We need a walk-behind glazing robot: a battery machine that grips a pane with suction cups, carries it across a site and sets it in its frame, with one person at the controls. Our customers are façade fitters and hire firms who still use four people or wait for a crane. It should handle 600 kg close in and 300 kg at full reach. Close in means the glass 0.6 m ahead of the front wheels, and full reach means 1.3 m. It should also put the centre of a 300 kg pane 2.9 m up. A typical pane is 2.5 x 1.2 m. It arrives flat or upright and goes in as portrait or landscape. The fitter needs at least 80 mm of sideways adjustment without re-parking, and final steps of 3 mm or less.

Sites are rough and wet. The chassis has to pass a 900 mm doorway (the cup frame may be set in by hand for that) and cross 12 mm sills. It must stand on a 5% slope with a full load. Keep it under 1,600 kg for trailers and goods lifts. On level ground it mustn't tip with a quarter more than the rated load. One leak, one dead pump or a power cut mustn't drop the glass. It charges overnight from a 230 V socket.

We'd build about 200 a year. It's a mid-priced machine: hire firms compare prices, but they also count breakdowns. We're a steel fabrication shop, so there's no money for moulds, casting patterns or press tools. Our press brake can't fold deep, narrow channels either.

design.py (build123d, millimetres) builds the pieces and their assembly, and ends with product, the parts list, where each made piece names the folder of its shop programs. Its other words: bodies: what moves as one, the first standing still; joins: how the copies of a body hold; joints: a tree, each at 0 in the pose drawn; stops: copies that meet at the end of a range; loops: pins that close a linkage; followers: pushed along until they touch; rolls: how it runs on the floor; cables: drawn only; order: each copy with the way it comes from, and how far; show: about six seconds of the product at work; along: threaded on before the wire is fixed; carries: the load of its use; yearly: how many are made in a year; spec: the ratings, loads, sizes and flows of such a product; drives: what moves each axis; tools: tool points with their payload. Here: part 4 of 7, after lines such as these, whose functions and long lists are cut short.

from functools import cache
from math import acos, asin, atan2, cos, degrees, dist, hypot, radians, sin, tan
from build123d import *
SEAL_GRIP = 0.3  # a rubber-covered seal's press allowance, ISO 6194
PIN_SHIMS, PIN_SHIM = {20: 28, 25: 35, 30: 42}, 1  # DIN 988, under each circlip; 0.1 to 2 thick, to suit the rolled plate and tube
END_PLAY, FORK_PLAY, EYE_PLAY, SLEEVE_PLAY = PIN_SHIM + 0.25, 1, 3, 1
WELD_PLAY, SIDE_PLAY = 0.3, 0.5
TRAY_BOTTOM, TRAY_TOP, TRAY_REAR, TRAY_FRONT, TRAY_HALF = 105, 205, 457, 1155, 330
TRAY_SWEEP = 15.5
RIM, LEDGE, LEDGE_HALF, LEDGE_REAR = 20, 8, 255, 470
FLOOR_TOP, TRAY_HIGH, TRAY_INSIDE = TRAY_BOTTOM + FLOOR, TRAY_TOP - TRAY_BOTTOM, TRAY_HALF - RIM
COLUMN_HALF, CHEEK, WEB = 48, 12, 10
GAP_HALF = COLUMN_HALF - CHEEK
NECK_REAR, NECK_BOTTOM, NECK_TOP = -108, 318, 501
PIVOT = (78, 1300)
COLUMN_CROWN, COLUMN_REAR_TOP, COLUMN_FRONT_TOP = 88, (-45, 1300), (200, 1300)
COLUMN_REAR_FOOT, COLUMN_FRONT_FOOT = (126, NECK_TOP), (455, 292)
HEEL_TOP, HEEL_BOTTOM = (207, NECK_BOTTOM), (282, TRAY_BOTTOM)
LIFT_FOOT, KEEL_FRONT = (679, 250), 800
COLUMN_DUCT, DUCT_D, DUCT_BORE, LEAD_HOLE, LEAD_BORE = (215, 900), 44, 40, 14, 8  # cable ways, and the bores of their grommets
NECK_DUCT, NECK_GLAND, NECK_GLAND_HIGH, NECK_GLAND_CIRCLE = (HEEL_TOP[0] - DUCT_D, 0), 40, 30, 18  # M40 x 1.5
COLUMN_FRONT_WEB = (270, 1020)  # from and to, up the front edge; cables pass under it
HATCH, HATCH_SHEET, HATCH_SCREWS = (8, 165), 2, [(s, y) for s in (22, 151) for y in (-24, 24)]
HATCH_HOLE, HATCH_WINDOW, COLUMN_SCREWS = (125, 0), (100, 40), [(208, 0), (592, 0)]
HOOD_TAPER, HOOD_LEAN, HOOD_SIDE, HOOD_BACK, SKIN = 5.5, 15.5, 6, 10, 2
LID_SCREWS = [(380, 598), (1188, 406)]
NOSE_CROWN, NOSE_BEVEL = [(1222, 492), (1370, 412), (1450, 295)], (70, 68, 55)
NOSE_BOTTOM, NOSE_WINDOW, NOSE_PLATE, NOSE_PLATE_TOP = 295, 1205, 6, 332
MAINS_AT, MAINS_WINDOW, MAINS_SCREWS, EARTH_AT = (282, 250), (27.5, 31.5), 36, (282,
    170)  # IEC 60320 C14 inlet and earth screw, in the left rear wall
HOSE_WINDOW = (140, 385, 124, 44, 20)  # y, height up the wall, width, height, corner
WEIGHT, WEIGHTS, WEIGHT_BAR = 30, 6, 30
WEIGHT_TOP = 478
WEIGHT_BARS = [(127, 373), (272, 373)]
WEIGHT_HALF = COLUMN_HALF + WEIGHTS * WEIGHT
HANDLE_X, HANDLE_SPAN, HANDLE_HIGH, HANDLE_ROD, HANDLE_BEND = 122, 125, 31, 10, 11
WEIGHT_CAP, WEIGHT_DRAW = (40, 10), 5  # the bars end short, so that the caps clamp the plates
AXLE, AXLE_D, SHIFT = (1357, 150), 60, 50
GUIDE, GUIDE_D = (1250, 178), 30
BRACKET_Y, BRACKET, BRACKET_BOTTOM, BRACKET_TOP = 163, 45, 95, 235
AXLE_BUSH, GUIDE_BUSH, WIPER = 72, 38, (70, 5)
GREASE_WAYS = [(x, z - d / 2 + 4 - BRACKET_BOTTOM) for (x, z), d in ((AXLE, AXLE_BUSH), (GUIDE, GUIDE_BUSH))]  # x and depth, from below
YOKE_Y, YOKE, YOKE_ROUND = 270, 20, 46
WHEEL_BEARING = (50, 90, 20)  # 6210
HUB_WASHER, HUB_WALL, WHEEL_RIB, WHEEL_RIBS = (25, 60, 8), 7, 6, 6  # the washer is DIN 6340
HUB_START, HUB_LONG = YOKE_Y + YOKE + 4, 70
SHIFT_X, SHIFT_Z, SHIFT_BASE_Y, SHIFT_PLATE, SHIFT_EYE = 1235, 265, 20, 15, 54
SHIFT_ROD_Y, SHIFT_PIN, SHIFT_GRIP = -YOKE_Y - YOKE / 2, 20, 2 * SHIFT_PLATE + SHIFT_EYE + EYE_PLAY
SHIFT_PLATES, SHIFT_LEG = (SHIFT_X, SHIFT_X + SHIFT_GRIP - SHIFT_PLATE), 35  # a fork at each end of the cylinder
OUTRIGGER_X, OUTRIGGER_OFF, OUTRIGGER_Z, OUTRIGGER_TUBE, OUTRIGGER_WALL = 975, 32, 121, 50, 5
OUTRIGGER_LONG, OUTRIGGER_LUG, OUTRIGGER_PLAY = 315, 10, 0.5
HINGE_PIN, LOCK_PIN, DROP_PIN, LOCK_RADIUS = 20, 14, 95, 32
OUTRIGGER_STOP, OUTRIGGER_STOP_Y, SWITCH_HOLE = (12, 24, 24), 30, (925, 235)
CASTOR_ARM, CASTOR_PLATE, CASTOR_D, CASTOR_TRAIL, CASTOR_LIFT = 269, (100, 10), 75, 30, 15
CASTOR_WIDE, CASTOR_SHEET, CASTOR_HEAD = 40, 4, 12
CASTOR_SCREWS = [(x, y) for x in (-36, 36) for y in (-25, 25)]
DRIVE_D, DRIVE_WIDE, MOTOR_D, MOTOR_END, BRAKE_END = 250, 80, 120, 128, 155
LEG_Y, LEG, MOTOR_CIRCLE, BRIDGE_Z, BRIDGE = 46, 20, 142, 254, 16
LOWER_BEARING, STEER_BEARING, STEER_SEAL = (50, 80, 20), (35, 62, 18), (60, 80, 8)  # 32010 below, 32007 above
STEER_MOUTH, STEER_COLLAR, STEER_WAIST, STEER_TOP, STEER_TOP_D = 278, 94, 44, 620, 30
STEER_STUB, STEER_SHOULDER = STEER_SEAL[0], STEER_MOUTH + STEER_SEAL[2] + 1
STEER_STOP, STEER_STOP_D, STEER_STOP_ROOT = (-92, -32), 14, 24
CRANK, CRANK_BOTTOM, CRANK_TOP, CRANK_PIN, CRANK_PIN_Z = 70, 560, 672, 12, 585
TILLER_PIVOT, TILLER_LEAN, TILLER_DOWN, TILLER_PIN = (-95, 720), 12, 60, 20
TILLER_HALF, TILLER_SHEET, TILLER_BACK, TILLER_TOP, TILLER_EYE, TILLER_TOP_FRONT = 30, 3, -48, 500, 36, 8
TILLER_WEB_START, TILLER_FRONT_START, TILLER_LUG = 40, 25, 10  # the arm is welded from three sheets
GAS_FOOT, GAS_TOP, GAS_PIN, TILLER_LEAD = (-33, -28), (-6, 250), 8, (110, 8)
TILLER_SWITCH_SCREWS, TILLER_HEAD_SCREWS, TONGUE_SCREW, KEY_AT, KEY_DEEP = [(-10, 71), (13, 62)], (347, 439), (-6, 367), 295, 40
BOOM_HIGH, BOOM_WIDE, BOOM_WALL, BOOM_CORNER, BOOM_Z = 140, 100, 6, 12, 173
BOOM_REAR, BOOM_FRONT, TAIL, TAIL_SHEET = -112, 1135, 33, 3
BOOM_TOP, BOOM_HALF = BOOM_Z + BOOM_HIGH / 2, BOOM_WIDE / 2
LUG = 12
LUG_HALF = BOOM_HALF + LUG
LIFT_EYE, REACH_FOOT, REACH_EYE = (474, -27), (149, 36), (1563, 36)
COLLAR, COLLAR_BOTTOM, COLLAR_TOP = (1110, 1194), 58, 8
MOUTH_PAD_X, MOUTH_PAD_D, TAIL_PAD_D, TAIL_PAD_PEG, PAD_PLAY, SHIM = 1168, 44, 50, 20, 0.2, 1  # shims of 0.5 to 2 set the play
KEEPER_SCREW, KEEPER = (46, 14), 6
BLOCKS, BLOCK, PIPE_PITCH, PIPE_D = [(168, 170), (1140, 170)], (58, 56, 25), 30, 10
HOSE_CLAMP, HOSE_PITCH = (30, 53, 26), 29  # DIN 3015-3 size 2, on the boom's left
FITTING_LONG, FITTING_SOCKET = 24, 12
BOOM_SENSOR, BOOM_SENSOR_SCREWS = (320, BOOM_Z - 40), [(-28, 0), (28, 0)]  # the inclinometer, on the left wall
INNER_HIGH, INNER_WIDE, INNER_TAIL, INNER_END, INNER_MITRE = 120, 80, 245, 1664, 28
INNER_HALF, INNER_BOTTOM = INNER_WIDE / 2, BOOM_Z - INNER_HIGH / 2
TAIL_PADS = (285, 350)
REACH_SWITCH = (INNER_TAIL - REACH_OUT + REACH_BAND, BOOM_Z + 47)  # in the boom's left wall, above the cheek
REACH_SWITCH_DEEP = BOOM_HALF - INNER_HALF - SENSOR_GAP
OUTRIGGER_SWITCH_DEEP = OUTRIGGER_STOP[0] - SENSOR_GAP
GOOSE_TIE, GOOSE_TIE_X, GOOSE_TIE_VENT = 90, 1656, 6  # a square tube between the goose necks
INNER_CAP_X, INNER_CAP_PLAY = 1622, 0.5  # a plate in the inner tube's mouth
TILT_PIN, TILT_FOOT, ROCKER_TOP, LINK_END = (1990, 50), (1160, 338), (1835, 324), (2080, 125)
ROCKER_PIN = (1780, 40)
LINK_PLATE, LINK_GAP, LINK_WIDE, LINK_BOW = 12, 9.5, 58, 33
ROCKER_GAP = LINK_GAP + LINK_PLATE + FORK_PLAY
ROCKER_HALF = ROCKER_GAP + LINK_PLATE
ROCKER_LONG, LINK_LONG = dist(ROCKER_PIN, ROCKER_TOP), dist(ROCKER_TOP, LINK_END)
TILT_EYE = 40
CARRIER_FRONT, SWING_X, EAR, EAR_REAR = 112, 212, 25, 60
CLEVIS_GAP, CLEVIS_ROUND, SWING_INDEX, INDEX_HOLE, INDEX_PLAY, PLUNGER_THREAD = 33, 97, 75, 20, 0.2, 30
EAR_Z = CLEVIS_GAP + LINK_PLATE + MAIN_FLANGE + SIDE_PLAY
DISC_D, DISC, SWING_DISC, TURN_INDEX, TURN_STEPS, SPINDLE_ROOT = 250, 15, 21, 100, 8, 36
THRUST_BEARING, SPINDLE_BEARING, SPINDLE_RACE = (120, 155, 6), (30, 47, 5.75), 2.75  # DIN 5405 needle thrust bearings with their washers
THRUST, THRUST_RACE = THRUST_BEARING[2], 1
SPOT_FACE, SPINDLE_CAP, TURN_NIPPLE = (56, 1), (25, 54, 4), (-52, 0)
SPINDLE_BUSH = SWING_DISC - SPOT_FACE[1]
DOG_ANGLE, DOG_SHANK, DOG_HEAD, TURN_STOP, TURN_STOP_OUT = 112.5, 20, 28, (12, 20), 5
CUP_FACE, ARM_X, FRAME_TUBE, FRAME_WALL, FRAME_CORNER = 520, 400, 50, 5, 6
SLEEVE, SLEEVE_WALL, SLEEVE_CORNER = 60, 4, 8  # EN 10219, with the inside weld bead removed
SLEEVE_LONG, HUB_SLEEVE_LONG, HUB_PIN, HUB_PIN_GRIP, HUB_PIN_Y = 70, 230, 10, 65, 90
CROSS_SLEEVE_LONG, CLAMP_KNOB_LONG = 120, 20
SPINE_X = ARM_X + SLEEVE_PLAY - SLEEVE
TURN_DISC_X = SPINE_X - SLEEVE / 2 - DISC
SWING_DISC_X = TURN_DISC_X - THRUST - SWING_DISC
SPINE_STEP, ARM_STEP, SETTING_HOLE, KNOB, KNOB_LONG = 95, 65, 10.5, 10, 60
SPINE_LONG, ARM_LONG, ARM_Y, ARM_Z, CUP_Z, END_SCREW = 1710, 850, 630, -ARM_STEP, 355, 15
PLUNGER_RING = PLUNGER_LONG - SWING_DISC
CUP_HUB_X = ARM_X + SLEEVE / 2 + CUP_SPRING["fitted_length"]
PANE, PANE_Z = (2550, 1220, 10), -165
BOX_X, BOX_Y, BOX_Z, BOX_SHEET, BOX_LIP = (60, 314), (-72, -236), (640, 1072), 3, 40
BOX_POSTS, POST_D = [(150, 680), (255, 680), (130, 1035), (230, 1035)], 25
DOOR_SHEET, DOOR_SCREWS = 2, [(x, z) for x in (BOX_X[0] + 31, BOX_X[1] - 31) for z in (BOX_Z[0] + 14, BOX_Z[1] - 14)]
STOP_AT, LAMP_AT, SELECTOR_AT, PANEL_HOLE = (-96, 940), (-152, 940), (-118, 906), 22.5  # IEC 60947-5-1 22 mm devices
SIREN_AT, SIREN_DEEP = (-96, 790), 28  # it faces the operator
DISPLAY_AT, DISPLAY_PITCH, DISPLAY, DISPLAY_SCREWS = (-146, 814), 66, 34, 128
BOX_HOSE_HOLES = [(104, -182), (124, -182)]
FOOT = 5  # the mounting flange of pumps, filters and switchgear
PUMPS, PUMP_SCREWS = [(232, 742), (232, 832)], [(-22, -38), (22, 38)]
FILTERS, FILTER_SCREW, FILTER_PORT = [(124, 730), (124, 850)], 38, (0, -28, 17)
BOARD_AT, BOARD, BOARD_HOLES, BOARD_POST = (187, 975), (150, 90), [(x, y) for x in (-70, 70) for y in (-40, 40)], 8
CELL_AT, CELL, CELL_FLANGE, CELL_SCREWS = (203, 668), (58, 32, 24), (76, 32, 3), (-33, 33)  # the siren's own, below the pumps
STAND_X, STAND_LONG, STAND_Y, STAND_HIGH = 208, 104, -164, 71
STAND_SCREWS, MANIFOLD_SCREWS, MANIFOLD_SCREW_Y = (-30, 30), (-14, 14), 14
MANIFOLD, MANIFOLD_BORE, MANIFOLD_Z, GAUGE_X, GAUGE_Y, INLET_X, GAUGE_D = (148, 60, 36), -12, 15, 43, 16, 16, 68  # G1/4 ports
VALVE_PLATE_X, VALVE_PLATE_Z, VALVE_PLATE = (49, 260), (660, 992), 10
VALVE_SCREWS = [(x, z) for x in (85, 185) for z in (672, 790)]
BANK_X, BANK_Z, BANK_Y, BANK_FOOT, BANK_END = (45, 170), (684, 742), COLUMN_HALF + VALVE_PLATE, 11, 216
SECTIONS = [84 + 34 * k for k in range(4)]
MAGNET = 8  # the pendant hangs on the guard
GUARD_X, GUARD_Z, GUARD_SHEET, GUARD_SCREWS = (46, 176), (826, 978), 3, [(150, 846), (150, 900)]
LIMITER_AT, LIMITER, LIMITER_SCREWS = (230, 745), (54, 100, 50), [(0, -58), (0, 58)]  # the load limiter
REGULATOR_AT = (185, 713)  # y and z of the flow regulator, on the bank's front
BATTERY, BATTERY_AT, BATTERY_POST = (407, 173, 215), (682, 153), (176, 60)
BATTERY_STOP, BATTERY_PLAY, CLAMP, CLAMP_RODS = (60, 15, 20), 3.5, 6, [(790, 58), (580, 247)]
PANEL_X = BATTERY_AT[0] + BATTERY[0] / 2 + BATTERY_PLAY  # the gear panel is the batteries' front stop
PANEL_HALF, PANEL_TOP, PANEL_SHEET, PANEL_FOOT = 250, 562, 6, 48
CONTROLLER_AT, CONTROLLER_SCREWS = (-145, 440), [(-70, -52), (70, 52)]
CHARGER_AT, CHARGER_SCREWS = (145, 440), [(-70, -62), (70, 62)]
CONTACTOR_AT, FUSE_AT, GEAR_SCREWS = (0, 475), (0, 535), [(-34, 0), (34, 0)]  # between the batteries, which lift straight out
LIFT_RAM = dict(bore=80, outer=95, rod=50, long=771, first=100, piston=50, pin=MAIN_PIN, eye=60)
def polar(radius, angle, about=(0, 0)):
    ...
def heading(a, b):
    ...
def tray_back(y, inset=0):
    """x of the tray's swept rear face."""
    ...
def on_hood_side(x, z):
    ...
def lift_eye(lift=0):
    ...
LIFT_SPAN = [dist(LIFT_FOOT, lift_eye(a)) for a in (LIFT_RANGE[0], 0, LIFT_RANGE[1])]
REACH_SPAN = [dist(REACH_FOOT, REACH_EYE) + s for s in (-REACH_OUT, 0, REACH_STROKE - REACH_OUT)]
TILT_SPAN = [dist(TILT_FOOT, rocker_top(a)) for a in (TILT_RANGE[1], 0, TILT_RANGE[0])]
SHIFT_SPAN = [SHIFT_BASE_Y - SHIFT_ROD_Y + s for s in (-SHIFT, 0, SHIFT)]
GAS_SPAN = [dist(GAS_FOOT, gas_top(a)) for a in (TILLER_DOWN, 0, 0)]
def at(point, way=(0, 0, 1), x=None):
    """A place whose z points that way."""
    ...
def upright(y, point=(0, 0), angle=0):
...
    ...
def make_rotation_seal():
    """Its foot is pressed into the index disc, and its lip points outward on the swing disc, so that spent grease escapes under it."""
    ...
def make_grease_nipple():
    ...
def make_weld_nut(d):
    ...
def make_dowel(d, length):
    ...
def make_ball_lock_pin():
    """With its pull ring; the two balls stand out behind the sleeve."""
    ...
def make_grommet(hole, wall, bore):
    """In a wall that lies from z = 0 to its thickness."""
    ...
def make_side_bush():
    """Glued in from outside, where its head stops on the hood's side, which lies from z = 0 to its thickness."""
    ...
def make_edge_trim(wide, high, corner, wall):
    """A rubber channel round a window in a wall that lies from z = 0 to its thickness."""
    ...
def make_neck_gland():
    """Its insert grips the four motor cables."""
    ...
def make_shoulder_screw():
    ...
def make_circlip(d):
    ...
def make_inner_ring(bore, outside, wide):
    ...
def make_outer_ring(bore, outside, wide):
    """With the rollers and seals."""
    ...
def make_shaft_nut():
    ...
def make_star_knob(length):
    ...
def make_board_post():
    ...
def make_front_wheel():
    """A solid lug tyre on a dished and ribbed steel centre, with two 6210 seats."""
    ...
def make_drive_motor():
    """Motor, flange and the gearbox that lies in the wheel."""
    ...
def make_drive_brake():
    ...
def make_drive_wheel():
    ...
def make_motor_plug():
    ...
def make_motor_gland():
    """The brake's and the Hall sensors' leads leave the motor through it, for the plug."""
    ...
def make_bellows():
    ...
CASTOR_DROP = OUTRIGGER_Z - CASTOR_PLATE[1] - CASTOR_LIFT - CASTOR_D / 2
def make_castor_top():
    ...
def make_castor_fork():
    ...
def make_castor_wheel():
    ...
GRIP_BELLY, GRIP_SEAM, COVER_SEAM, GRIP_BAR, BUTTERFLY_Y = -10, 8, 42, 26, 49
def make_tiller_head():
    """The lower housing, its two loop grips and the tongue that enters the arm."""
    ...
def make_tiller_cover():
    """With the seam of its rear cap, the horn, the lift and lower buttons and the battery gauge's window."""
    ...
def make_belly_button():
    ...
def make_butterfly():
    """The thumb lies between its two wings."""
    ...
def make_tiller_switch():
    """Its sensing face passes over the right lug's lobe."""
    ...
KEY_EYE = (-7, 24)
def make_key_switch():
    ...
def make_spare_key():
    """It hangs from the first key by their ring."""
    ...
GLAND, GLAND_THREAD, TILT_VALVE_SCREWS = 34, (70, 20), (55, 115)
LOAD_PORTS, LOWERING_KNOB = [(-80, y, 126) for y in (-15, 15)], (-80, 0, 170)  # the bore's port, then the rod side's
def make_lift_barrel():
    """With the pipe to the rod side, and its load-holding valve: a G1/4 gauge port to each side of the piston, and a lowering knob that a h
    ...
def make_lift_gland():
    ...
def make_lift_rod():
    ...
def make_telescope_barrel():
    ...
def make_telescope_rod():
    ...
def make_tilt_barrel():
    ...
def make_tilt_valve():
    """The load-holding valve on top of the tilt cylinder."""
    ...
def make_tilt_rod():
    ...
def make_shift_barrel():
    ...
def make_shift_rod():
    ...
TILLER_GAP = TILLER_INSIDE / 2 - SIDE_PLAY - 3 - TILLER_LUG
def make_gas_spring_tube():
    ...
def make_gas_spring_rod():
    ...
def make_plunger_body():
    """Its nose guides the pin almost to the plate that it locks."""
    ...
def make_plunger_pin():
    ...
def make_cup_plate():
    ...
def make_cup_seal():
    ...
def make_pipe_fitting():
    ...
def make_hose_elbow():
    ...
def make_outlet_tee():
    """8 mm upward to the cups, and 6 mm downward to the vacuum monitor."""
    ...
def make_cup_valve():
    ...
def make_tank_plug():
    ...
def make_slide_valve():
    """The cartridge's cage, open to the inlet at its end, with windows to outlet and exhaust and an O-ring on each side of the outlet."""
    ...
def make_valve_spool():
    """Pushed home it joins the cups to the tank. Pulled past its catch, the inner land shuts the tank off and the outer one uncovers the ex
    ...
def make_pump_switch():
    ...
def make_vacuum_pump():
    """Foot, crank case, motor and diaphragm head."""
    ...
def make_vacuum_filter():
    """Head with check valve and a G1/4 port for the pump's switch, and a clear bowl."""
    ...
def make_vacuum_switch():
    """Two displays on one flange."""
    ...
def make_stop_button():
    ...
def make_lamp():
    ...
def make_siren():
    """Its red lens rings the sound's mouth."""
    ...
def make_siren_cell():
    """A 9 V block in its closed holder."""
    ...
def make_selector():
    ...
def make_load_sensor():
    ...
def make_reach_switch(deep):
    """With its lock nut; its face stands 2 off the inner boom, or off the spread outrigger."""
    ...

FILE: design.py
def panel_unit(flange, body, screws):
    with BuildPart() as part:
        with BuildSketch():
            RectangleRounded(*flange, 5)
            holes(5.5, screws)
        extrude(amount=FOOT)
        Box(*body, align=BASE)
        fillet(part.faces().sort_by(Axis.Z)[-1].edges(), 4)
    return part.part


@cache
def make_controller():
    return panel_unit((156, 120), (124, 116, 48), CONTROLLER_SCREWS)


@cache
def make_charger():
    return panel_unit((156, 140), (124, 136, 58), CHARGER_SCREWS)

@cache
def make_contactor():
    return panel_unit((82, 44), (52, 42, 56), GEAR_SCREWS)


@cache
def make_fuse_box():
    return panel_unit((82, 44), (54, 40, 34), GEAR_SCREWS)


@cache
def make_load_limiter():
    return panel_unit((LIMITER[0] + 2, LIMITER[1] + 30), LIMITER, LIMITER_SCREWS)


@cache
def make_boom_sensor():
    return panel_unit((70, 30), (42, 28, 16), BOOM_SENSOR_SCREWS)


@cache
def make_mains_inlet():
    """Flange, socket with three pins, fuse drawer, and an insulating boot over the terminals."""
    with BuildPart() as part:
        with BuildSketch():
            RectangleRounded(MAINS_SCREWS + 8, 34, 4)
            holes(3.4, [(s * MAINS_SCREWS / 2, 0) for s in SIDES])
        extrude(amount=-3)
        with BuildSketch():
            RectangleRounded(MAINS_WINDOW[0] - 0.6, MAINS_WINDOW[1] - 0.6, 2)
        extrude(amount=32)
        with BuildSketch(Plane.XY.offset(-3)):
            outline([(-12, -3), (12, -3), (12, 8), (7, 13), (-7, 13), (-12, 8)])
        extrude(amount=17, mode=Mode.SUBTRACT)
        with Locations((-7, 3, 1), (7, 3, 1), (0, 7, 1)):
            Box(2, 4, 13, align=BASE)
        block((-11, 11), (-14, -6), (-4, -3))
    return part.part


@cache
def make_hose_clamp():
    long, wide, high = HOSE_CLAMP
    with BuildPart() as part:
        Box(*HOSE_CLAMP, align=BASE)
        for s in SIDES:
            through(13, (-long / 2, s * HOSE_PITCH / 2, high / 2), X, long)
        through(9, (0, 0, 0), UP, high)
    return part.part


BANK_UNDER = [(x, y, BANK_Z[0] - 28) for x in (114, 150) for y in (100, 134, 168)]
BANK_OVER = [(BANK_X[0] + 15, y, GUARD_Z[0] - 4) for y in SECTIONS]


@cache
def make_valve_bank():
    """Four 4/3 solenoid sections on one manifold, with their hose ends, and the proportional flow regulator that feeds them all."""
    with BuildPart() as part:
        block((72, 198), (BANK_Y, BANK_Y + BANK_FOOT), (VALVE_PLATE_Z[0], 802))
        block(BANK_X, (BANK_Y, BANK_END), BANK_Z)
        block((100, BANK_X[1]), (BANK_END - 8, BANK_END), (BANK_Z[1], 912))
        for y in SECTIONS:
            block((100, 160), (y - 15, y + 15), (BANK_Z[1], 830))
            rod(29, (130, y, 830), UP, 105)
        for x, y, z in BANK_OVER:
            rod(15, (x, y, z), DOWN, z - BANK_Z[1])
            for start in (4, 30):
                hexagon(19, (x, y, BANK_Z[1] + start), UP, 16)
        hexagon(27, (BANK_X[1], *REGULATOR_AT), X, 10)
        rod(37, (BANK_X[1] + 10, *REGULATOR_AT), X, 50)
        with Locations((BANK_X[1] + 35, *REGULATOR_AT)):
            Box(26, 26, 32, align=BASE)
        for spot in BANK_UNDER:
            hexagon(19, spot, UP, BANK_Z[0] - spot[2])
        for x, z in VALVE_SCREWS:
            through(9, (x, BANK_Y, z), (0, 1, 0), BANK_FOOT)
        for x, z in GUARD_SCREWS:
            through(6, (x, BANK_END, z), (0, -1, 0), 8)
    return part.part


@cache
def make_pendant():
    """Two buttons for each of the four oil axes, a stop button and the speed knob."""
    with BuildPart() as part:
        Box(66, 150, 36, align=BASE)
        fillet(part.edges().filter_by(Axis.Z), 12)
        with Locations((0, -18, 36)), GridLocations(28, 26, 2, 4):
            Cylinder(9, 4, align=BASE)
        rod(26, (-14, 52, 36), UP, 12)
        rod(20, (16, 52, 36), UP, 10)
        through(5, (0, 0, 0), UP, 10)
    return part.part


@cache
def make_pot_magnet():
    with BuildPart() as part:
        Cylinder(21, MAGNET, align=BASE)
        rod(5, (0, 0, MAGNET), UP, 8)
    return part.part


@cache
def make_pane():
    with BuildPart() as part:
        with BuildSketch():
            RectangleRounded(PANE[0], PANE[1], 20)
        extrude(amount=PANE[2])
    return part.part


# ---------------------------------------------------------------- assembly
TRAY_MIDDLE = Pos(0, 0, TRAY_BOTTOM + TRAY_HIGH / 2)
ROCKERS = pair(ROCKER_GAP, LINK_PLATE, ROCKER_PIN, heading(ROCKER_PIN, ROCKER_TOP))
LINKS = pair(LINK_GAP, LINK_PLATE, ROCKER_TOP, heading(ROCKER_TOP, LINK_END))
LIFT_PLACE, REACH_PLACE, TILT_PLACE = ram(LIFT_FOOT, lift_eye()), BOOM * ram(REACH_FOOT, REACH_EYE), BOOM * ram(TILT_FOOT, ROCKER_TOP)
WEIGHT_YS = [s * (COLUMN_HALF + WEIGHT * (k + 0.5)) for s in SIDES for k in range(WEIGHTS)]
SPINDLE = HEAD * at((TURN_DISC_X, 0, 0), (-1, 0, 0))
STAND = at((STAND_X, STAND_Y, BOX_Z[1]), (1, 0, 0), (0, 1, 0))
GAUGES = [MANIFOLD_PLACE * Pos(s * GAUGE_X, GAUGE_Y, MANIFOLD[2]) for s in SIDES]
SPINE = HEAD * at((SPINE_X, 0, 0), (0, 1, 0), (-1, 0, 0))
CROSS_ARMS = [HEAD * at((ARM_X, y, ARM_Z), UP if y >= 0 else DOWN, BACK) for y, _ in ARMS]
BOX_FACE = [at((BOX_X[0], *spot), (-1, 0, 0)) for spot in (STOP_AT, LAMP_AT, SELECTOR_AT, SIREN_AT)]
KEY = TILLER_FRONT * at((KEY_AT, 0, 0), DOWN, (1, 0, 0))
PANEL_FRONT = [at((PANEL_X + PANEL_SHEET, *spot), (1, 0, 0), (0, 1, 0)) for spot in (CONTROLLER_AT, CHARGER_AT)]
PANEL_REAR = [at((PANEL_X, *spot), (-1, 0, 0), (0, 1, 0)) for spot in (CONTACTOR_AT, FUSE_AT)]
BATTERIES = [Pos(BATTERY_AT[0], s * BATTERY_AT[1], FLOOR_TOP) * Rot(0, 0, 90 + 90 * s) for s in SIDES]
CLAMP_TOP = FLOOR_TOP + BATTERY[2] + CLAMP
PENDANT = at((GUARD_X[0] + 50, BANK_END + GUARD_SHEET, sum(GUARD_Z) / 2), (0, 1, 0), (-1, 0, 0))
SHIFT_PINS = [Pos(SHIFT_X + SHIFT_GRIP / 2, y, SHIFT_Z) * Rot(0, 0, -90) for y in (SHIFT_BASE_Y, SHIFT_ROD_Y)]
LOWER_SEAT, UPPER_SEAT = Pos(0, 0, STEER_SHOULDER), Pos(0, 0, NECK_TOP - STEER_BEARING[2])
NIPPLES = [*[at((x, s * (BRACKET_Y + BRACKET / 2), BRACKET_BOTTOM), DOWN) for s in SIDES for x, _ in GREASE_WAYS], BOOM * outward((0, 0), BOOM_PIN_END)[1],
           HEAD * at((SWING_DISC_X, *TURN_NIPPLE), BACK)]
LOAD_SENSORS, REACH_SENSOR = [LIFT_PLACE * at(p, BACK) for p in LOAD_PORTS], BOOM * outward(REACH_SWITCH, BOOM_HALF)[1]
M24_SEATS = [*[h * Pos(0, 0, HUB_LONG + HUB_WASHER[2]) for h in HUBS], SPINDLE * Pos(0, 0, SPINDLE_STACK + SPINDLE_CAP[2])]
HUB_SEATS = [h * Pos(0, 0, z) for h in HUBS for z in (0, HUB_LONG - WHEEL_BEARING[2])]
TILLER_LUGS = pair(TILLER_GAP, TILLER_LUG, TILLER_PIVOT)
MOUTH_PADS = [BOOM * p for p in (*inward((MOUTH_PAD_X, BOOM_Z), BOOM_HALF), at((MOUTH_PAD_X, 0, BOOM_TOP), DOWN))]
PAD_SEATS = [BOOM * at((x, y * INNER_HALF, BOOM_Z + z * INNER_HIGH / 2), (0, y, z)) for y, z in ((-1, 0), (1, 0), (0, 1), (0, -1)) for x in TAIL_PADS]
BATTERY_STOPS = [Pos(BATTERY_AT[0], s * BATTERY_AT[1], FLOOR_TOP) * Rot(0, 0, turn) * Pos(0, size / 2 + BATTERY_PLAY)
                 for s in SIDES for turn, size in ((0, BATTERY[1]), (90, BATTERY[0]), (180, BATTERY[1]))]
PANEL_PADS = [Pos(PANEL_X, s * BATTERY_AT[1], FLOOR_TOP + BATTERY_STOP[2]) * Rot(0, 0, -90) for s in SIDES]
OUTRIGGER_LUGS = [o * Pos(0, 0, z + OUTRIGGER_LUG / 2) * f * Pos(0, 0, -OUTRIGGER_LUG / 2)
                  for o, f in zip(OUTRIGGERS, FLIPS[::-1]) for z in (-OUTRIGGER_PLAY - OUTRIGGER_LUG, OUTRIGGER_TUBE + OUTRIGGER_PLAY)]
SMALL_PINS = [(REACH_FOOT, LUG_GRIP), (REACH_EYE, NOSE_GRIP), (ROCKER_TOP, LINK_GRIP), (LINK_END, LINK_GRIP)]
TILT_PINS = (ROCKER_PIN, TILT_PIN, TILT_FOOT)
CLIP_SEATS = {
    20: [*clips(TILLER_PIVOT, 2 * TILLER_HALF), *[pin * p for pin in SHIFT_PINS for p in clips((0, 0), SHIFT_GRIP)]],
    25: [BOOM * p for pin, grip in SMALL_PINS for p in clips(pin, grip)],
    30: [*clips(LIFT_FOOT, 2 * COLUMN_HALF), *[BOOM * p for p in clips(LIFT_EYE, LUG_GRIP)], *[BOOM * p for pin in TILT_PINS for p in clips(pin, NOSE_GRIP)],
         *[HEAD * Pos(SWING_X, 0, 0) * Rot(90, 0, 0) * p for p in clips((0, 0), EAR_GRIP)], *[BOOM * p for p in clips(SHOE_AT, LUG_GRIP)]],
}
UNDER_CLIP = Pos(0, 0, -END_PLAY - 0.05)
EARTH = HOOD_WALL * Pos(*EARTH_AT, HOOD_BACK)
BOX_NUTS = [*[BOX_WALL * at((*p, -BOX_SHEET), DOWN) for p in PUMP_HOLES + FILTER_HOLES], *[at((x, BOX_Y[1] + BOX_SHEET, z), Y) for x, z in DOOR_SCREWS],
            *[at((*p, BOX_Z[1] - BOX_SHEET), DOWN) for p in STAND_HOLES],
            *[MANIFOLD_PLACE * at((x, MANIFOLD_SCREW_Y, -BOX_SHEET), DOWN) for x in MANIFOLD_SCREWS]]
FRAME_TUBES = [(SPINE, SPINE_LONG), *[(a, ARM_LONG) for a in CROSS_ARMS]]

if __name__ == "__main__":
    assembly = Compound(children=[
        Pos(0, 0, TRAY_BOTTOM) * make_floor(),  # Floor-1
        *[TRAY_MIDDLE * f * make_tray_side() for f in FLIPS],  # Tray side
        *[TRAY_MIDDLE * f * Pos(tray_back(COLUMN_HALF), COLUMN_HALF) * Rot(0, 0, 90 - TRAY_SWEEP) * make_tray_back() for f in FLIPS],  # Tray back
        Pos(TRAY_FRONT, 0, TRAY_BOTTOM) * make_front_beam(),  # Front beam-1
        *[Pos(0, 0, TRAY_TOP - LEDGE / 2) * f * Pos(0, 0, -LEDGE / 2) * make_ledge() for f in FLIPS],  # Ledge
        *[p * make_battery_stop() for p in BATTERY_STOPS],  # Battery stop
        *[p * make_column_cheek() for p in pair(GAP_HALF, CHEEK)],  # Column cheek
        Pos(0, 0, NECK_TOP - WEB) * make_neck_deck(),  # Neck deck-1
        Pos(0, 0, NECK_BOTTOM) * make_neck_sole(),  # Neck sole-1
        web((NECK_REAR, NECK_TOP - WEB), (NECK_REAR, NECK_BOTTOM)) * make_neck_end(),  # Neck end-1
        web(HEEL_BOTTOM, HEEL_TOP) * Pos(1, 0, -WEB) * make_heel(),  # Heel-1
        COLUMN_BACK * Pos(0, 0, -WEB) * make_column_back(),  # Column back-1
        web(COLUMN_FRONT_FOOT, COLUMN_FRONT_TOP) * Pos(COLUMN_FRONT_WEB[0], 0, 0) * make_column_front(),  # Column front-1
        web(COLUMN_REAR_TOP, polar(1, 90 - degrees(acos(COLUMN_CROWN / dist(PIVOT, COLUMN_REAR_TOP))), COLUMN_REAR_TOP)) * Pos(0, 0, -WEB) * make_column_cap(),  # Column cap-1
        upright(COLUMN_HALF, PIVOT) * make_pivot_boss(),  # Pivot boss-1
        Pos(0, 0, STEER_MOUTH) * make_steering_tube(),  # Steering tube-1
        at((*STEER_STOP, NECK_BOTTOM), DOWN) * make_steering_stop(),  # Steering stop-1
        *[upright(-COLUMN_HALF, p) * make_box_post() for p in BOX_POSTS],  # Box post
        upright(BANK_Y) * make_valve_plate(),  # Valve plate-1
        *[p * make_axle_bracket() for p in pair(BRACKET_Y, BRACKET)],  # Axle bracket
        *[Pos(x, 0, SHIFT_Z) * Location(Plane.YZ) * make_shift_beam() for x in SHIFT_PLATES],  # Shift beam
        *[p * make_outrigger_lug() for p in OUTRIGGER_LUGS],  # Outrigger lug
        *[o * Pos(OUTRIGGER_TUBE / 2, s * OUTRIGGER_STOP_Y, -OUTRIGGER_PLAY) * make_outrigger_stop() for o, s in zip(OUTRIGGERS, SIDES)],  # Outrigger stop
        *[p * make_reach_switch(OUTRIGGER_SWITCH_DEEP) for p in OUTRIGGER_SWITCHES],  # Outrigger switch
        HOOD_WALL * make_hood_back_right(),  # Hood back right-1
        HOOD_WALL * make_hood_back_left(),  # Hood back left-1
        HOOD_WALL * Pos(*MAINS_AT) * make_mains_inlet(),  # Mains inlet-1
        *[HOOD_WALL * at((*p, -3), DOWN) * make_button_screw(3, 8) for p in MAINS_HOLES],  # Inlet screw
        EARTH * make_ring(5.3, 12, 2),  # Earth tag-1
        EARTH * Pos(0, 0, 2) * make_cap_screw(5, 8),  # Earth screw-1
        *[h * upright(y) * make_hood_side() for h, y in zip(HOOD_SIDES, (HOOD_SIDE, 0))],  # Hood side
        Location() * make_nose_crown(),  # Nose crown-1
        Location() * make_nose_bevel_right(),  # Nose bevel right-1
        Location() * make_nose_bevel_left(),  # Nose bevel left-1
        Pos(NOSE_CROWN[2][0] - NOSE_PLATE, 0, BRACKET_BOTTOM) * Location(Plane.YZ) * make_nose_plate(),  # Nose plate-1
        Location() * make_lid_crown(),  # Lid crown-1
        Location() * make_lid_bevel_right(),  # Lid bevel right-1
        Location() * make_lid_bevel_left(),  # Lid bevel left-1
        *[h * upright(y) * make_lid_skirt() for h, y in zip(HOOD_SIDES, (0, SKIN))],  # Lid skirt
        *[h * outward(on_hood_side(*p), SKIN)[k] * make_button_screw(6, 10) for k, h in enumerate(HOOD_SIDES) for p in LID_SCREWS],  # Lid screw
        COLUMN_BACK * make_hatch(),  # Hatch-1
        *[COLUMN_BACK * Pos(*p, HATCH_SHEET) * make_button_screw(5, 10) for p in HATCH_SCREWS],  # Hatch screw
        *[COLUMN_BACK * Pos(*p) * make_button_screw(5, 10) for p in COLUMN_SCREWS],  # Column screw
        COLUMN_BACK * Pos(*HATCH_HOLE) * make_grommet(LEAD_HOLE, HATCH_SHEET, LEAD_BORE),  # Hatch grommet-1
        Pos(*NECK_DUCT, NECK_BOTTOM) * make_neck_gland(),  # Neck gland-1
        *[p * make_grommet(DUCT_D, CHEEK, DUCT_BORE) for p in pair(GAP_HALF, CHEEK, COLUMN_DUCT)],  # Column grommet
        *[p * Pos(0, 0, -HOOD_SIDE) * make_side_bush() for p in SWITCH_PORTS],  # Side bush
        HOOD_WALL * Pos(*HOSE_WINDOW[:2]) * make_edge_trim(*HOSE_WINDOW[2:], HOOD_BACK),  # Hood trim-1
        *[p * make_boom_bush() for p in inward(PIVOT, COLUMN_HALF)],  # Boom bush
        *[upright(0, p) * make_weight_bar() for p in WEIGHT_BARS],  # Weight bar
        *[upright(y + WEIGHT / 2) * make_counterweight() for y in WEIGHT_YS],  # Counterweight
        *[Pos(HANDLE_X, y, WEIGHT_TOP) * make_weight_handle() for y in WEIGHT_YS],  # Weight handle
        *[outward(p, WEIGHT_HALF)[k] * make_weight_cap() for k in (0, 1) for p in WEIGHT_BARS],  # Weight cap
        *[outward(p, WEIGHT_HALF + WEIGHT_CAP[1] - 0.2)[k] * make_sunk_screw(12, 35) for k in (0, 1) for p in WEIGHT_BARS],  # Weight screw

        *[p * make_axle_bush() for p in inward(AXLE, BRACKET_Y + BRACKET, DOWN)],  # Axle bush
        *[p * make_ring(AXLE_D, *WIPER) for p in outward(AXLE, BRACKET_Y + BRACKET + 3)],  # Wiper
        *[p * make_guide_bush() for p in inward(GUIDE, BRACKET_Y + BRACKET, DOWN)],  # Guide bush
        *[p * make_grease_nipple() for p in NIPPLES],  # Grease nipple
        upright(0, AXLE) * make_front_axle(),  # Front axle-1
        upright(0, GUIDE) * make_guide_bar(),  # Guide bar-1
        *[p * make_axle_yoke() for p in pair(YOKE_Y, YOKE)],  # Axle yoke
        *[Pos(x, SHIFT_ROD_Y, SHIFT_Z) * Location(Plane.YZ) * make_shift_lug() for x in SHIFT_PLATES],  # Shift lug
        *[p * make_bolt(12, 40) for p in outward(GUIDE, YOKE_Y + YOKE)],  # Yoke bolt
        SHIFT_PLACE * make_shift_barrel(),  # Shift barrel-1
        SHIFT_PLACE * Pos(0, 0, SHIFT_SPAN[1]) * make_shift_rod(),  # Shift rod-1
        *[p * upright(0) * make_shift_pin() for p in SHIFT_PINS],  # Shift pin
        *[p * make_hub_collar() for p in outward(AXLE, YOKE_Y + YOKE)],  # Hub collar
        *[h * make_front_wheel() for h in HUBS],  # Front wheel
        *[p * make_inner_ring(*WHEEL_BEARING) for p in HUB_SEATS],  # Wheel bearing inner
        *[p * make_outer_ring(*WHEEL_BEARING) for p in HUB_SEATS],  # Wheel bearing outer
        *[h * Pos(0, 0, WHEEL_BEARING[2]) * make_hub_spacer() for h in HUBS],  # Hub spacer
        *[h * Pos(0, 0, HUB_LONG) * make_ring(*HUB_WASHER) for h in HUBS],  # Hub washer
        *[p * make_lock_nut(24) for p in M24_SEATS],  # Nut M24

        *[o * Pos(0, 0, OUTRIGGER_TUBE / 2) * make_outrigger_root() for o in OUTRIGGERS],  # Outrigger root
        *[o * Pos(0, 0, OUTRIGGER_TUBE / 2) * make_outrigger_arm() for o in OUTRIGGERS],  # Outrigger arm
        *[o * at((-OUTRIGGER_LONG, 0, OUTRIGGER_TUBE / 2), (-1, 0, 0), UP) * make_outrigger_cap() for o in OUTRIGGERS],  # Outrigger cap
        *[c * make_castor_plate() for c in CASTORS],  # Castor plate
        *[c * make_castor_top() for c in CASTORS],  # Castor top
        *[c * make_castor_fork() for c in CASTORS],  # Castor fork
        *[c * upright(0, (-CASTOR_TRAIL, -CASTOR_DROP)) * make_castor_wheel() for c in CASTORS],  # Castor wheel
        *[c * at((*p, -CASTOR_SHEET), DOWN) * make_cap_screw(6, 12) for c in CASTORS for p in CASTOR_SCREWS],  # Castor screw
        *[o * Pos(0, 0, PIN_TOP) * make_hinge_pin() for o in OUTRIGGERS],  # Hinge pin
        *[o * Pos(-LOCK_RADIUS, 0, PIN_TOP) * make_lock_pin() for o in OUTRIGGERS],  # Lock pin

        Location() * make_steering_shaft(),  # Steering shaft-1
        Pos(0, 0, BRIDGE_Z) * make_fork_bridge(),  # Fork bridge-1
        DRIVE * Pos(0, 0, LEG_Y) * make_fork_leg(),  # Fork leg-1
        DRIVE * make_drive_motor(),  # Drive motor-1
        DRIVE * make_drive_brake(),  # Drive brake-1
        *[DRIVE * Pos(*p, BRAKE_END - 5) * make_cap_screw(5, 30) for p in BRAKE_SCREWS],  # Brake screw
        DRIVE * make_drive_wheel(),  # Drive wheel-1
        *[DRIVE * Pos(*p, LEG_Y + LEG) * make_cap_screw(8, 30) for p in MOTOR_SCREWS],  # Motor screw
        MOTOR_PLUG * make_motor_plug(),  # Motor plug-1
        MOTOR_PLUG * Pos(0, 0, 14) * make_button_screw(4, 20),  # Plug screw-1
        MOTOR_GLAND * make_motor_gland(),  # Motor gland-1
        Pos(0, 0, STEER_MOUTH) * make_ring(STEER_SEAL[0] - SEAL_GRIP, *STEER_SEAL[1:]),  # Steering seal-1
        LOWER_SEAT * make_inner_ring(*LOWER_BEARING),  # Lower cone-1
        LOWER_SEAT * make_outer_ring(*LOWER_BEARING),  # Lower cup-1
        UPPER_SEAT * make_inner_ring(*STEER_BEARING),  # Steering cone-1
        UPPER_SEAT * make_outer_ring(*STEER_BEARING),  # Steering cup-1
        Pos(0, 0, NECK_TOP) * make_shaft_nut(),  # Steering nut-1
        Location() * make_bellows(),  # Bellows-1
        upright(CRANK / 2) * make_steering_crank(),  # Steering crank-1
        at((-45, 0, CRANK_PIN_Z), (1, 0, 0)) * make_dowel(CRANK_PIN, 80),  # Crank pin-1
        *[p * make_tiller_lug() for p in TILLER_LUGS],  # Tiller lug
        TILLER * make_tiller_shell(),  # Tiller shell-1
        TILLER * upright(TILLER_HALF) * make_tiller_side(),  # Tiller side-1
        TILLER_FRONT * make_tiller_front(),  # Tiller front-1

        TILLER_FRONT * Pos(*TILLER_LEAD) * make_grommet(LEAD_HOLE, TILLER_SHEET, LEAD_BORE),  # Hose grommet-1
        upright(0, TILLER_PIVOT) * make_tiller_pin(),  # Tiller pin-1
        GAS_PLACE * make_gas_spring_tube(),  # Gas spring tube-1
        GAS_PLACE * Pos(0, 0, GAS_SPAN[1]) * make_gas_spring_rod(),  # Gas spring rod-1
        Pos(TILLER_PIVOT[0], 0, TILLER_PIVOT[1]) * upright(22.5, GAS_FOOT) * make_dowel(GAS_PIN, 45),  # Gas spring pin-1
        TILLER * upright(TILLER_HALF, GAS_TOP) * make_dowel(GAS_PIN, 2 * TILLER_HALF),  # Gas spring top pin-1
        *[p * make_ring(21, 37, 3) for p in outward(TILLER_PIVOT, TILLER_GAP + TILLER_LUG + SIDE_PLAY / 2)],  # Tiller washer
        TILLER * outward(TONGUE_SCREW, TILLER_HALF)[0] * make_shoulder_screw(),  # Tongue screw-1
        TILLER * outward(TONGUE_SCREW, TILLER_HALF)[1] * make_lock_nut(6),  # Tongue nut-1
        TILLER * make_tiller_switch(),  # Tiller switch-1
        *[TILLER * upright(-TILLER_HALF, p) * make_button_screw(4, 12) for p in TILLER_SWITCH_SCREWS],  # Tiller switch screw
        KEY * make_key_switch(),  # Key switch-1
        KEY * Pos(KEY_EYE[0] - 1.2, 0, KEY_EYE[1]) * make_spare_key(),  # Spare key-1
        GRIP * make_tiller_head(),  # Tiller head-1
        GRIP * make_tiller_cover(),  # Tiller cover-1
        GRIP * make_belly_button(),  # Belly button-1
        *[GRIP * p * make_butterfly() for p in outward((8, GRIP_SEAM - GRIP_BAR / 2 - 1), BUTTERFLY_Y)],  # Butterfly
        *[TILLER * at((TILLER_BACK, 0, z), (-1, 0, 0)) * make_button_screw(6, 16) for z in TILLER_HEAD_SCREWS],  # Tiller screw

        BOOM * Pos(0, 0, BOOM_Z) * make_boom_tube(),  # Boom tube-1
        BOOM * upright(0, (BOOM_REAR, BOOM_Z)) * make_boom_tail(),  # Boom tail-1
        *[BOOM * p * make_boom_tail_side() for p in pair(BOOM_HALF - TAIL_SHEET, TAIL_SHEET, (BOOM_REAR, BOOM_Z))],  # Boom tail side
        *[BOOM * p * make_boom_cheek() for p in pair(BOOM_HALF, LUG)],  # Boom cheek
        *[BOOM * p * make_lift_lug() for p in pair(BOOM_HALF, LUG)],  # Lift lug
        BOOM * upright(-BOOM_HALF) * make_collar_right(),  # Collar right-1
        BOOM * upright(LUG_HALF) * make_collar_left(),  # Collar left-1
        BOOM * Pos(0, 0, BOOM_TOP) * make_collar_top(),  # Collar top-1
        *[p * make_mouth_shim() for p in MOUTH_PADS],  # Mouth shim
        *[p * Pos(0, 0, SHIM) * make_mouth_pad() for p in MOUTH_PADS],  # Mouth pad
        *[p * at((0, 0, 0.2 - LUG), DOWN) * make_sunk_screw(6, 20) for p in MOUTH_PADS[:2]],  # Side pad screw
        MOUTH_PADS[2] * at((0, 0, 0.2 - COLLAR_TOP), DOWN) * make_sunk_screw(6, 16),  # Top pad screw-1
        BOOM * upright(BOOM_HALF, SHOE_AT) * make_mouth_shoe(),  # Mouth shoe-1
        BOOM * outward(SHOE_LOCK, LUG_HALF)[1] * make_button_screw(5, 25),  # Shoe screw-1
        BOOM * upright(0, SHOE_AT) * make_shoe_pin(),  # Shoe pin-1
        BOOM * upright(0) * make_boom_pin(),  # Boom pin-1
        BOOM * upright(-LUG_HALF) * make_pin_keeper(),  # Pin keeper-1
        BOOM * upright(-LUG_HALF - KEEPER, KEEPER_SCREW) * make_button_screw(8, 16),  # Keeper screw-1
        LIFT_PLACE * make_lift_barrel(),  # Lift barrel-1
        LIFT_PLACE * Pos(0, 0, LIFT_RAM["long"]) * make_lift_gland(),  # Lift gland-1
        *[p * make_load_sensor() for p in LOAD_SENSORS],  # Load sensor
        REACH_SENSOR * make_reach_switch(REACH_SWITCH_DEEP),  # Reach switch-1
        BOOM * outward(BOOM_SENSOR, BOOM_HALF)[1] * make_boom_sensor(),  # Boom sensor-1
        *[BOOM * outward(p, BOOM_HALF + FOOT)[1] * make_cap_screw(5, 10) for p in BOOM_SENSOR_HOLES],  # Boom sensor screw
        LIFT_PLACE * Pos(0, 0, LIFT_SPAN[1]) * make_lift_rod(),  # Lift rod-1
        upright(0, LIFT_FOOT) * make_lift_foot_pin(),  # Lift foot pin-1
        BOOM * upright(0, LIFT_EYE) * make_lift_pin(),  # Lift pin-1
        REACH_PLACE * make_telescope_barrel(),  # Telescope barrel-1
        REACH_PLACE * Pos(0, 0, REACH_SPAN[1]) * make_telescope_rod(),  # Telescope rod-1
        BOOM * upright(0, REACH_FOOT) * make_telescope_pin(),  # Telescope pin-1
        *[BOOM * upright(-LUG_HALF, p) * make_pipe_block() for p in BLOCKS],  # Pipe block
        *[BOOM * upright(-LUG_HALF - BLOCK[2], p) * make_cap_screw(8, 35) for p in BLOCKS],  # Block screw
        *[BOOM * outward(p, LUG_HALF)[1] * make_hose_clamp() for p in BLOCKS],  # Hose clamp
        *[BOOM * outward(p, LUG_HALF + HOSE_CLAMP[2])[1] * make_cap_screw(8, 35) for p in BLOCKS],  # Block screw
        *[p * make_pipe_fitting() for p in BLOCK_PORTS[1] + BLOCK_PORTS[2]],  # Pipe fitting
        *[p * Pos(0, 0, FITTING_LONG - FITTING_SOCKET) * make_vacuum_pipe() for p in BLOCK_PORTS[1]],  # Vacuum pipe

        BOOM * Pos(0, 0, BOOM_Z) * make_inner_tube(),  # Inner tube-1
        *[p * make_tail_shim() for p in PAD_SEATS],  # Tail shim
        *[p * Pos(0, 0, SHIM) * make_tail_pad() for p in PAD_SEATS],  # Tail pad
        BOOM * at((INNER_CAP_X, 0, BOOM_Z - INNER_CAP_PLAY / 2), X, Y) * make_inner_cap(),  # Inner cap-1
        *[BOOM * p * make_goose_neck() for p in pair(INNER_HALF, LUG)],  # Goose neck
        BOOM * upright(0, (GOOSE_TIE_X, INNER_BOTTOM - GOOSE_TIE / 2)) * make_goose_neck_tie(),  # Goose neck tie-1
        BOOM * upright(0, REACH_EYE) * make_nose_pin(),  # Nose pin-1
        *[BOOM * upright(0, p) * make_tilt_pin() for p in TILT_PINS],  # Tilt pin
        *[BOOM * p * make_eye_spacer() for p in outward(TILT_FOOT, TILT_EYE / 2 + FORK_PLAY / 2)],  # Eye spacer
        TILT_PLACE * make_tilt_barrel(),  # Tilt barrel-1
        TILT_PLACE * make_tilt_valve(),  # Tilt valve-1
        *[TILT_PLACE * at((-92, 0, z), (-1, 0, 0)) * make_cap_screw(6, 45) for z in TILT_VALVE_SCREWS],  # Tilt valve screw
        TILT_PLACE * Pos(0, 0, TILT_SPAN[1]) * make_tilt_rod(),  # Tilt rod-1
        *[BOOM * p * make_rocker() for p in ROCKERS],  # Rocker
        BOOM * web(ROCKER_PIN, ROCKER_TOP) * Pos(110, 0, 0) * make_rocker_web(),  # Rocker web-1
        *[BOOM * p * make_curved_link() for p in LINKS],  # Curved link
        BOOM * web(ROCKER_TOP, LINK_END) * upright(0, (LINK_LONG / 2, LINK_BOW)) * make_link_tie(),  # Link tie-1
        *[BOOM * outward(p, LINK_GAP)[k] * make_link_bush() for k in (0, 1) for p in (ROCKER_TOP, LINK_END)],  # Link bush
        *[BOOM * upright(0, p) * make_link_pin() for p in (ROCKER_TOP, LINK_END)],  # Link pin
        *[HEAD * p * make_carrier_side() for p in pair(ROCKER_GAP, LINK_PLATE)],  # Carrier side
        HEAD * Pos(0, 0, -EAR_Z - EAR) * make_lower_ear(),  # Lower ear-1
        HEAD * Pos(0, 0, EAR_Z) * make_carrier_ear(),  # Carrier ear-1
        HEAD * Pos(CARRIER_FRONT - LINK_PLATE, 0, 0) * Location(Plane.YZ) * make_carrier_web(),  # Carrier web-1
        HEAD * Pos(SWING_X, 0, 0) * make_swing_pin(),  # Swing pin-1
        *[HEAD * Pos(SWING_X, 0, z) * make_swing_plate() for z in (-CLEVIS_GAP - LINK_PLATE, CLEVIS_GAP)],  # Swing plate
        HEAD * Pos(SWING_DISC_X, 0, 0) * Location(Plane.YZ) * make_swing_disc(),  # Swing disc-1
        *[BOOM * p * make_head_bush() for pin in (ROCKER_PIN, TILT_PIN) for p in inward(pin, ROCKER_HALF)],  # Head bush
        *[HEAD * at((SWING_X, 0, s * (CLEVIS_GAP + LINK_PLATE)), (0, 0, -s)) * make_head_bush() for s in SIDES],  # Head bush
        SPINDLE * Pos(0, 0, THRUST) * make_spindle_bush(),  # Spindle bush-1
        HEAD * at((TURN_DISC_X - THRUST, *polar(TURN_INDEX, DOG_ANGLE)), X) * make_stop_dog(),  # Stop dog-1
        *[p * make_plunger_body() for p in PLUNGERS],  # Plunger body
        PLUNGERS[1] * Pos(0, 0, -PLUNGER_RING) * make_plunger_ring(),  # Plunger ring-1
        *[p * make_plunger_pin() for p in PLUNGERS],  # Plunger pin
        *[p * make_circlip(20) for p in CLIP_SEATS[20]],  # Circlip 20
        *[p * make_circlip(25) for p in CLIP_SEATS[25]],  # Circlip 25
        *[p * make_circlip(30) for p in CLIP_SEATS[30]],  # Circlip 30
        *[p * UNDER_CLIP * make_ring(20, PIN_SHIMS[20], PIN_SHIM) for p in CLIP_SEATS[20]],  # Shim 20
        *[p * UNDER_CLIP * make_ring(25, PIN_SHIMS[25], PIN_SHIM) for p in CLIP_SEATS[25]],  # Shim 25
        *[p * UNDER_CLIP * make_ring(30, PIN_SHIMS[30], PIN_SHIM) for p in CLIP_SEATS[30]],  # Shim 30

        SPINDLE * make_spindle(),  # Spindle-1
        SPINDLE * make_centring_disc(),  # Centring disc-1
        SPINDLE * make_ring(*THRUST_BEARING[:2], THRUST - THRUST_RACE),  # Thrust cage-1
        SPINDLE * Pos(0, 0, THRUST - THRUST_RACE) * make_ring(*THRUST_BEARING[:2], THRUST_RACE),  # Thrust race-1
        SPINDLE * make_rotation_seal(),  # Rotation seal-1
        SPINDLE * Pos(0, 0, THRUST + SPINDLE_BUSH) * make_ring(*SPINDLE_BEARING[:2], SPINDLE_BEARING[2] - SPINDLE_RACE),  # Spindle cage-1
        SPINDLE * Pos(0, 0, SPINDLE_STACK - SPINDLE_RACE) * make_ring(*SPINDLE_BEARING[:2], SPINDLE_RACE),  # Spindle race-1
        SPINDLE * Pos(0, 0, SPINDLE_STACK) * make_spindle_cap(),  # Spindle cap-1
        HEAD * at((TURN_DISC_X - TURN_STOP_OUT, *TURN_STOP_AT), X) * make_dowel(*TURN_STOP),  # Rotation stop-1
        HEAD * Pos(TURN_DISC_X, 0, 0) * Location(Plane.YZ) * make_index_disc(),  # Index disc-1
        SPINE * Pos(0, SLEEVE_PLAY, 0) * make_hub_sleeve(),  # Hub sleeve-1
        SPINE * make_spine(),  # Spine-1
        *[HEAD * at((SPINE_X, s * HUB_PIN_Y, SLEEVE_PLAY + SLEEVE / 2 - HUB_PIN_GRIP), DOWN, Y) * make_ball_lock_pin() for s in SIDES],  # Hub pin
        *[p * make_cross_arm() for p in CROSS_ARMS],  # Cross arm
        *[p * make_sleeve() for p in SHORT_SLEEVES],  # Sleeve
        *[p * make_cross_sleeve() for p in CROSS_SLEEVES],  # Cross sleeve
        *[p * at((SLEEVE / 2, 0, 0), (1, 0, 0)) * make_weld_nut(KNOB) for p in SLEEVES],  # Weld nut
        *[p * Pos(0, 0, SLEEVE_WALL + 2 * SLEEVE_PLAY) * make_weld_nut(KNOB) for p in CLAMP_KNOBS],  # Weld nut
        *[p * at((FRAME_WALL - FRAME_TUBE / 2 - SLEEVE_PLAY + KNOB_LONG, 0, 0), X) * make_star_knob(KNOB_LONG) for p in SLEEVES],  # Star knob
        *[p * Pos(0, 0, CLAMP_KNOB_LONG) * make_star_knob(CLAMP_KNOB_LONG) for p in CLAMP_KNOBS],  # Clamp knob
        *[p * at((FRAME_TUBE / 2, 0, s * (long / 2 - END_SCREW)), (1, 0, 0)) * make_cap_screw(5, 6) for p, long in FRAME_TUBES for s in SIDES],  # End screw
        *[p * Pos(0, 0, ARM_X - SLEEVE / 2) * make_stem_guide() for p in STEMS],  # Stem guide
        *[p * Pos(0, 0, CUP_HUB_X) * make_cup_stem() for p in STEMS],  # Cup stem
        *[p * Pos(0, 0, z) * make_cup_spring() for z in (ARM_X + SLEEVE / 2, CUP_HUB_X - STEM_LONG) for p in STEMS],  # Cup spring
        *[p * at((0, 0, CUP_HUB_X - STEM_LONG), DOWN) * make_ring(17, 30, 3) for p in STEMS],  # Stem washer
        *[p * at((0, 0, CUP_HUB_X - STEM_LONG - 3), DOWN) * make_lock_nut(16) for p in STEMS],  # Stem nut
        *[p * make_cup_plate() for p in STEMS],  # Cup plate
        *[p * make_cup_seal() for p in STEMS],  # Cup seal
        *[p * make_hose_elbow() for p in CUP_ELBOWS + SPLITTER_INLETS],  # Hose elbow
        *[p * make_cup_manifold() for p in SPLITTERS],  # Cup manifold
        *[p * at((x, SPLITTER_SIDE, -FRAME_TUBE), DOWN) * make_cap_screw(5, 60) for p in SPLITTERS for x in SPLITTER_SCREWS],  # Cup manifold screw
        *[p * at(mouth, RIGHT) * make_tank_plug() for p in SPLITTERS for mouth, _, _ in SPARE_PORTS],  # Spare plug
        *[p * make_cup_valve() for p in CUP_VALVES],  # Cup valve
        HEAD * Pos(CUP_FACE, 0, PANE_Z) * Location(Plane.YZ) * make_pane(),  # Pane-1

        Location() * make_box_shell(),  # Box shell-1
        Pos(0, 0, BOX_Z[1] - BOX_SHEET) * make_box_top(),  # Box top-1
        *[Pos(*p, BOX_Z[1] - BOX_SHEET) * make_grommet(LEAD_HOLE, BOX_SHEET, LEAD_BORE) for p in BOX_HOSE_HOLES + SENSE_HOLES],  # Hose grommet
        upright(BOX_Y[0], COLUMN_DUCT) * make_grommet(DUCT_D, BOX_SHEET, DUCT_BORE),  # Duct grommet-1
        Pos(0, 0, BOX_Z[0]) * make_box_bottom(),  # Box bottom-1
        *[p * make_weld_nut(5) for p in BOX_NUTS],  # Box nut
        *[BOX_WALL * Pos(*p) * make_cap_screw(8, 16) for p in BOX_POSTS],  # Box screw
        upright(BOX_Y[1]) * make_box_door(),  # Box door-1
        *[upright(BOX_Y[1] - DOOR_SHEET, p) * make_button_screw(5, 10) for p in DOOR_SCREWS],  # Door screw
        *[BOX_WALL * Pos(*p) * make_vacuum_pump() for p in PUMPS],  # Vacuum pump
        *[BOX_WALL * Pos(*p) * make_vacuum_filter() for p in FILTERS],  # Vacuum filter
        *[p * make_pump_switch() for p in PUMP_SWITCHES],  # Pump switch
        *[BOX_WALL * Pos(*p, FOOT) * make_cap_screw(5, 12) for p in PUMP_HOLES + FILTER_HOLES],  # Pump screw
        *[BOX_WALL * Pos(*p) * make_board_post() for p in BOARD_SPOTS],  # Board post
        BOX_WALL * Pos(*BOARD_AT, BOARD_POST) * make_vacuum_board(),  # Vacuum board-1
        *[BOX_WALL * Pos(*p, BOARD_POST + 1.6) * make_cap_screw(3, 6) for p in BOARD_SPOTS],  # Board screw
        at((BOX_X[0] + BOX_SHEET, *DISPLAY_AT), (-1, 0, 0), (0, 1, 0)) * make_vacuum_switch(),  # Vacuum switch-1
        *[at((BOX_X[0], *p), (-1, 0, 0)) * make_button_screw(4, 8) for p in DISPLAY_HOLES],  # Switch screw
        BOX_FACE[0] * make_stop_button(),  # Stop button-1
        BOX_FACE[1] * make_lamp(),  # Lamp-1
        BOX_FACE[2] * make_selector(),  # Vacuum selector-1
        BOX_FACE[3] * make_siren(),  # Siren-1
        BOX_WALL * Pos(*CELL_AT) * make_siren_cell(),  # Siren cell-1
        *[BOX_WALL * Pos(*p, CELL_FLANGE[2]) * make_button_screw(3, 8) for p in CELL_HOLES],  # Cell screw
        *[p * at((0, 0, -BOX_SHEET), DOWN) * make_ring(22, 29, 6) for p in (*BOX_FACE, KEY)],  # Panel nut
        STAND * make_valve_stand(),  # Valve stand-1
        *[Pos(*p, BOX_Z[1] + BOX_SHEET) * make_button_screw(5, 10) for p in STAND_HOLES],  # Stand screw
        MANIFOLD_PLACE * make_valve_manifold(),  # Valve manifold-1
        *[MANIFOLD_PLACE * Pos(x, MANIFOLD_SCREW_Y, MANIFOLD[2]) * make_cap_screw(5, 45) for x in MANIFOLD_SCREWS],  # Manifold screw
        *[p * make_slide_valve() for p in SLIDE_VALVES],  # Slide valve
        *[p * make_valve_spool() for p in SLIDE_VALVES],  # Valve spool
        *[p * make_outlet_tee() for p in OUTLETS],  # Outlet tee
